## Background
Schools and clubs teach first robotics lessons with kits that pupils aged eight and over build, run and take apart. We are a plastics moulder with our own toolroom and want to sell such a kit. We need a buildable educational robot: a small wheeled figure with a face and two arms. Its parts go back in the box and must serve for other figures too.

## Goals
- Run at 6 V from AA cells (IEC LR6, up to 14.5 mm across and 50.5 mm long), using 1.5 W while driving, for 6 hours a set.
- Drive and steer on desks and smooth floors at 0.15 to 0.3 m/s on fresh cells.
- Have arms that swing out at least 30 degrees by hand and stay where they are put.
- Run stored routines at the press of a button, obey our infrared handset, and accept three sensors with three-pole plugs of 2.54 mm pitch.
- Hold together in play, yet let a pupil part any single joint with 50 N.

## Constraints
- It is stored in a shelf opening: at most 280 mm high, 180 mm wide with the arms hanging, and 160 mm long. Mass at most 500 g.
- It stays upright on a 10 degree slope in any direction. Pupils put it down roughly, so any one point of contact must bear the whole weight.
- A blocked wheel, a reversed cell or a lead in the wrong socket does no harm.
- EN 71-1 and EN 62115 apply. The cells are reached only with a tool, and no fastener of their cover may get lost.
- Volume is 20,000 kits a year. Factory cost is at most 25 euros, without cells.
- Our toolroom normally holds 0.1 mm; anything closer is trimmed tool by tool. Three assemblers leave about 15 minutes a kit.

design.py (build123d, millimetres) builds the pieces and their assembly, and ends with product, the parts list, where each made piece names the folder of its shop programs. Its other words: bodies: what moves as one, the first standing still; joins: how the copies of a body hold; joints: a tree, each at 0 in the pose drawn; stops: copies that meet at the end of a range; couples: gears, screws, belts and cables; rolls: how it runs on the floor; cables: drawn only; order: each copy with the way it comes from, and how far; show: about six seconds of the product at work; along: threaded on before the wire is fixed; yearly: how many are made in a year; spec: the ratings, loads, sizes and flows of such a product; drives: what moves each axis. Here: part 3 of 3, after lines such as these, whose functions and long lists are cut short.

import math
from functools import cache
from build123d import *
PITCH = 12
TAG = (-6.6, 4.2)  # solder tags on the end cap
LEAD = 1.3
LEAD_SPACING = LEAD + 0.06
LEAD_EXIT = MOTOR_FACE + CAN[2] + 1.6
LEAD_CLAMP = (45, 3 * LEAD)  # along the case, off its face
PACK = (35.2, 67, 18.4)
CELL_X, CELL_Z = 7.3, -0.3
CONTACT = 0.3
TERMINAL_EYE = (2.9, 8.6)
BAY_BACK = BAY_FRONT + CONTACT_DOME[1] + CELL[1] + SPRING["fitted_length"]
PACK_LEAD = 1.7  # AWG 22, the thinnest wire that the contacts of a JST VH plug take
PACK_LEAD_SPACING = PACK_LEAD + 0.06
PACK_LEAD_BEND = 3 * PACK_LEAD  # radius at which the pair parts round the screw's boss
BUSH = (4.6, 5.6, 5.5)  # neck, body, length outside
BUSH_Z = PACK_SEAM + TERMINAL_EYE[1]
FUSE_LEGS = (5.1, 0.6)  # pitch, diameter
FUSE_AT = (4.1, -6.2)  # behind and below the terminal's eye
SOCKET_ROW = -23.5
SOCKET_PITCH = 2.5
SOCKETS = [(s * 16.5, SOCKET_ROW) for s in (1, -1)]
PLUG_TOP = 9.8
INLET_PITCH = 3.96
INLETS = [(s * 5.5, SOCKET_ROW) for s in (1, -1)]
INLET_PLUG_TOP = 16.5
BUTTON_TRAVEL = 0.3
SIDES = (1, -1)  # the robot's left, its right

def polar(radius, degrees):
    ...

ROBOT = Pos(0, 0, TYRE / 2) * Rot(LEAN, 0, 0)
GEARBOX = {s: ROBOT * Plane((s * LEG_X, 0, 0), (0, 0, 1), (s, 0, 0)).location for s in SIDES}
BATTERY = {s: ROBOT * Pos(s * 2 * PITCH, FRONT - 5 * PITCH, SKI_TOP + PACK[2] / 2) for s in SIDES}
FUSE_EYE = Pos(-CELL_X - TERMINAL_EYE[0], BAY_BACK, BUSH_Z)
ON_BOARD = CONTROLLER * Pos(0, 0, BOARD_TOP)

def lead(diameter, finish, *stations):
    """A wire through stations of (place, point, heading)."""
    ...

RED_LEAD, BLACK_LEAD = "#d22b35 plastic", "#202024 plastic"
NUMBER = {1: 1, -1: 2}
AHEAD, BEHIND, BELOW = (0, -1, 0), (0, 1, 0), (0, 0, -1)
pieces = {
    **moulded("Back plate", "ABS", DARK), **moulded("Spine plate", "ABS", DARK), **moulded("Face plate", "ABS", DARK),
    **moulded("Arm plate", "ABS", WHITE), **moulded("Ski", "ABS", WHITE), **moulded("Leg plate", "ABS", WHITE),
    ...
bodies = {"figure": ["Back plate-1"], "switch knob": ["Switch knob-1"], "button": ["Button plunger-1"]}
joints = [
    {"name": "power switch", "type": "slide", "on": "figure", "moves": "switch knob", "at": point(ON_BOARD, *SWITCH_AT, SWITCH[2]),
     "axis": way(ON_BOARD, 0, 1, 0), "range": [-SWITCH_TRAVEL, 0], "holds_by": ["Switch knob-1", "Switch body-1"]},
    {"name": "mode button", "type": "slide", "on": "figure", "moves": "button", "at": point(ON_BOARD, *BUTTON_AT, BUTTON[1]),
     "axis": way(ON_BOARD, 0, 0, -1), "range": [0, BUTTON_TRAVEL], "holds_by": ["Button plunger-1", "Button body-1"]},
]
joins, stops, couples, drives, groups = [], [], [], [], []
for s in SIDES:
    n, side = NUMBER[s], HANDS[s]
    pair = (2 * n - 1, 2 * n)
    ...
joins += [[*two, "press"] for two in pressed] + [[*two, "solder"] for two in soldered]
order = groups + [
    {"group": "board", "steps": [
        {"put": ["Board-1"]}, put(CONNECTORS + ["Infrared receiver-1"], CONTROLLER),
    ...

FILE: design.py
# Supply: two cases of two AA cells, in series on the board: 6 V, 0.25 A running, 0.5 A with both wheels blocked.
#   Each case: plus terminal -> its own 0.75 A resettable fuse, which guards its leads -> VH plug -> battery socket.
#   Board: 0.75 A resettable fuse -> slide switch (the stop: it cuts both drives) -> reverse diode -> motor rail.
#   Motor rail 5.6 V -> two H-bridges in a DRV8833 driver (with a brake state) -> XH socket 1 -> left motor, socket 2 -> right motor.
#   The driver itself chops at 0.2 V across 1 ohm under each bridge, whatever the firmware does: a blocked motor takes 0.64 W of its rated 1 W, or 0.92 W if the driver trips 20% high.
#   The tyres slip at two thirds of that torque.
#   Logic rail 3.3 V, 50 mA, from an AMS1117: ATtiny1616, mode button, two lamps, infrared receiver, three sensor ports (free in this model), programming port.
#   Each port has its supply on the middle pin, behind a 0.1 A resettable fuse, and 470 ohm in its signal line.
#   No holding brakes or encoders.
#   The batteries' four leads are AWG 22 (5 A), the motors' four AWG 24 (3 A). The motors' leads are long, and their slack hangs between the battery cases.
# A run is the middle line of a pair of leads: (point, heading), in the figure's own sizes.
BATTERY_RUNS = {
    1: [((23, -27.5, 12), (-0.3, 0.3, 1)), ((20.5, -25, 30), (0, 0.1, 1)), ((20, -22, 54), (-0.1, 0.1, 1)), ((14, -23, 69), (-1, -0.1, 0.7)), ((3, -20, 75), (-0.8, 0.7, 0.1))],
    -1: [((-26, -28, 12), (-0.2, 0.1, 1)), ((-26.8, -32, 34), (0, -0.1, 1)), ((-26.8, -31, 52), (0.1, 0.2, 1)), ((-21, -25, 65), (0.8, 0.3, 0.8)),
         ((-13.5, -20, 73.5), (0.5, 0.9, 0.5))],
}
MOTOR_RUNS = {
    1: [((2.4, 0, 34), (0.1, -0.1, -1)), ((4.3, -8, 4), (0, -0.6, -1)), ((4.2, -30, -10), (0, -1, -0.1)), ((2, -43, 1), (-0.2, 0.1, 1)), ((1, -36, 22), (0, 0.3, 1)),
        ((2, -29, 48), (0, 0.2, 1)), ((2, -23, 63), (0.3, 0.5, 1)), ((9.5, -14, 74), (0.4, 1, 0.5))],
    -1: [((-2, 0, 34), (0, -0.1, -1)), ((-1, -5, 4), (0, -0.4, -1)), ((-4, -16, -1), (-0.1, -1, 0)), ((-4.3, -34, -6), (0, -1, -0.5)), ((-4, -56, -11), (0, -1, 0.4)),
         ((-4, -52, 2), (0, 0.8, 1)), ((-5, -39, 19), (-0.1, 0.4, 1)), ((-6, -34, 36), (0.1, 0.3, 1)), ((-1, -30, 55), (0, 0.3, 1)), ((-8, -28, 72), (-1, 0.3, 0.7)),
         ((-21, -15, 77), (-0.4, 1, -0.1))],
}
PARTING = 49  # degrees that a battery lead turns aside from its bush, to pass the screw's boss
PARTED = polar(PACK_LEAD_BEND, PARTING)
ROUND_BOSS = (PACK_LEAD_SPACING / 2 + PACK_LEAD_BEND - PARTED[0], PACK[1] / 2 - PARTED[1])
cables = []
for s in SIDES:
    # The black lead starts in the minus terminal's eye, the red one on the fuse's free leg.
    starts = ((BATTERY[s], (CELL_X - TERMINAL_EYE[0], BAY_BACK + CONTACT, BUSH_Z), BEHIND), (BATTERY[s] * FUSE_EYE, (FUSE_LEGS[0], FUSE_AT[0], 0), (1, 0.5, 0)))
    for t, finish, start in zip(SIDES, (BLACK_LEAD, RED_LEAD), starts):
        battery_run, motor_run = ([(ROBOT, (x + t * spacing / 2, y, z), heading) for (x, y, z), heading in run[s]]
                                  for run, spacing in ((BATTERY_RUNS, PACK_LEAD_SPACING), (MOTOR_RUNS, LEAD_SPACING)))
        battery_end, motor_end = ((ON_BOARD, (places[NUMBER[s] - 1][0] + t * pitch / 2, SOCKET_ROW, top - 1), BELOW)
                                  for places, pitch, top in ((INLETS, INLET_PITCH, INLET_PLUG_TOP), (SOCKETS, SOCKET_PITCH, PLUG_TOP)))
        cables += [
            lead(PACK_LEAD, finish, start, (BATTERY[s], (t * ROUND_BOSS[0], ROUND_BOSS[1], BUSH_Z), (-t * PARTED[1], PARTED[0], 0)),
                 *[(BATTERY[s], (t * PACK_LEAD_SPACING / 2, PACK[1] / 2 + y, BUSH_Z), BEHIND) for y in (0, BUSH[2])], *battery_run, battery_end),
            lead(LEAD, finish, *[(GEARBOX[s], (LEAD_EXIT, t * TAG[1], z), BELOW) for z in (TAG[0] - 1, -PITCH)],
                 *[(GEARBOX[s], (LEAD_CLAMP[0] + x, t * TAG[1], -PITCH - LEAD_CLAMP[1]), (-1, 0, 0)) for x in (2, -1)], *motor_run, motor_end),
        ]

product = {
    "name": "Wheeled block figure",
    "yearly": 20000,
    "pieces": pieces,
    "bodies": bodies,
    "joins": joins,
    "joints": joints,
    "stops": stops,
    "couples": couples,
    "drives": drives,
    "rolls": {"along": [0, -1, 0], "wheels": [["left wheel", "Tyre-1"], ["right wheel", "Tyre-2"]]},
    "cables": cables,
    "order": order,
    "show": [
        {"move": {"mode button": BUTTON_TRAVEL}, "seconds": 0.2},
        {"move": {"mode button": 0}, "seconds": 0.2},
        {"move": {"roll": 250}, "seconds": 1.8},
        {"move": {"left shoulder": 15, "right shoulder": 18, "left elbow": -30, "right elbow": -30}, "seconds": 1},
        {"move": {"left shoulder": -15, "right shoulder": -12, "left elbow": 70, "right elbow": 70}, "seconds": 1.2},
        {"move": {"roll": 0, "left shoulder": 0, "right shoulder": 0, "left elbow": 0, "right elbow": 0}, "seconds": 1.8},
    ],
    "spec": {"grams": 425, "volts": 6, "watts": 1.5, "run_hours": 6},
}
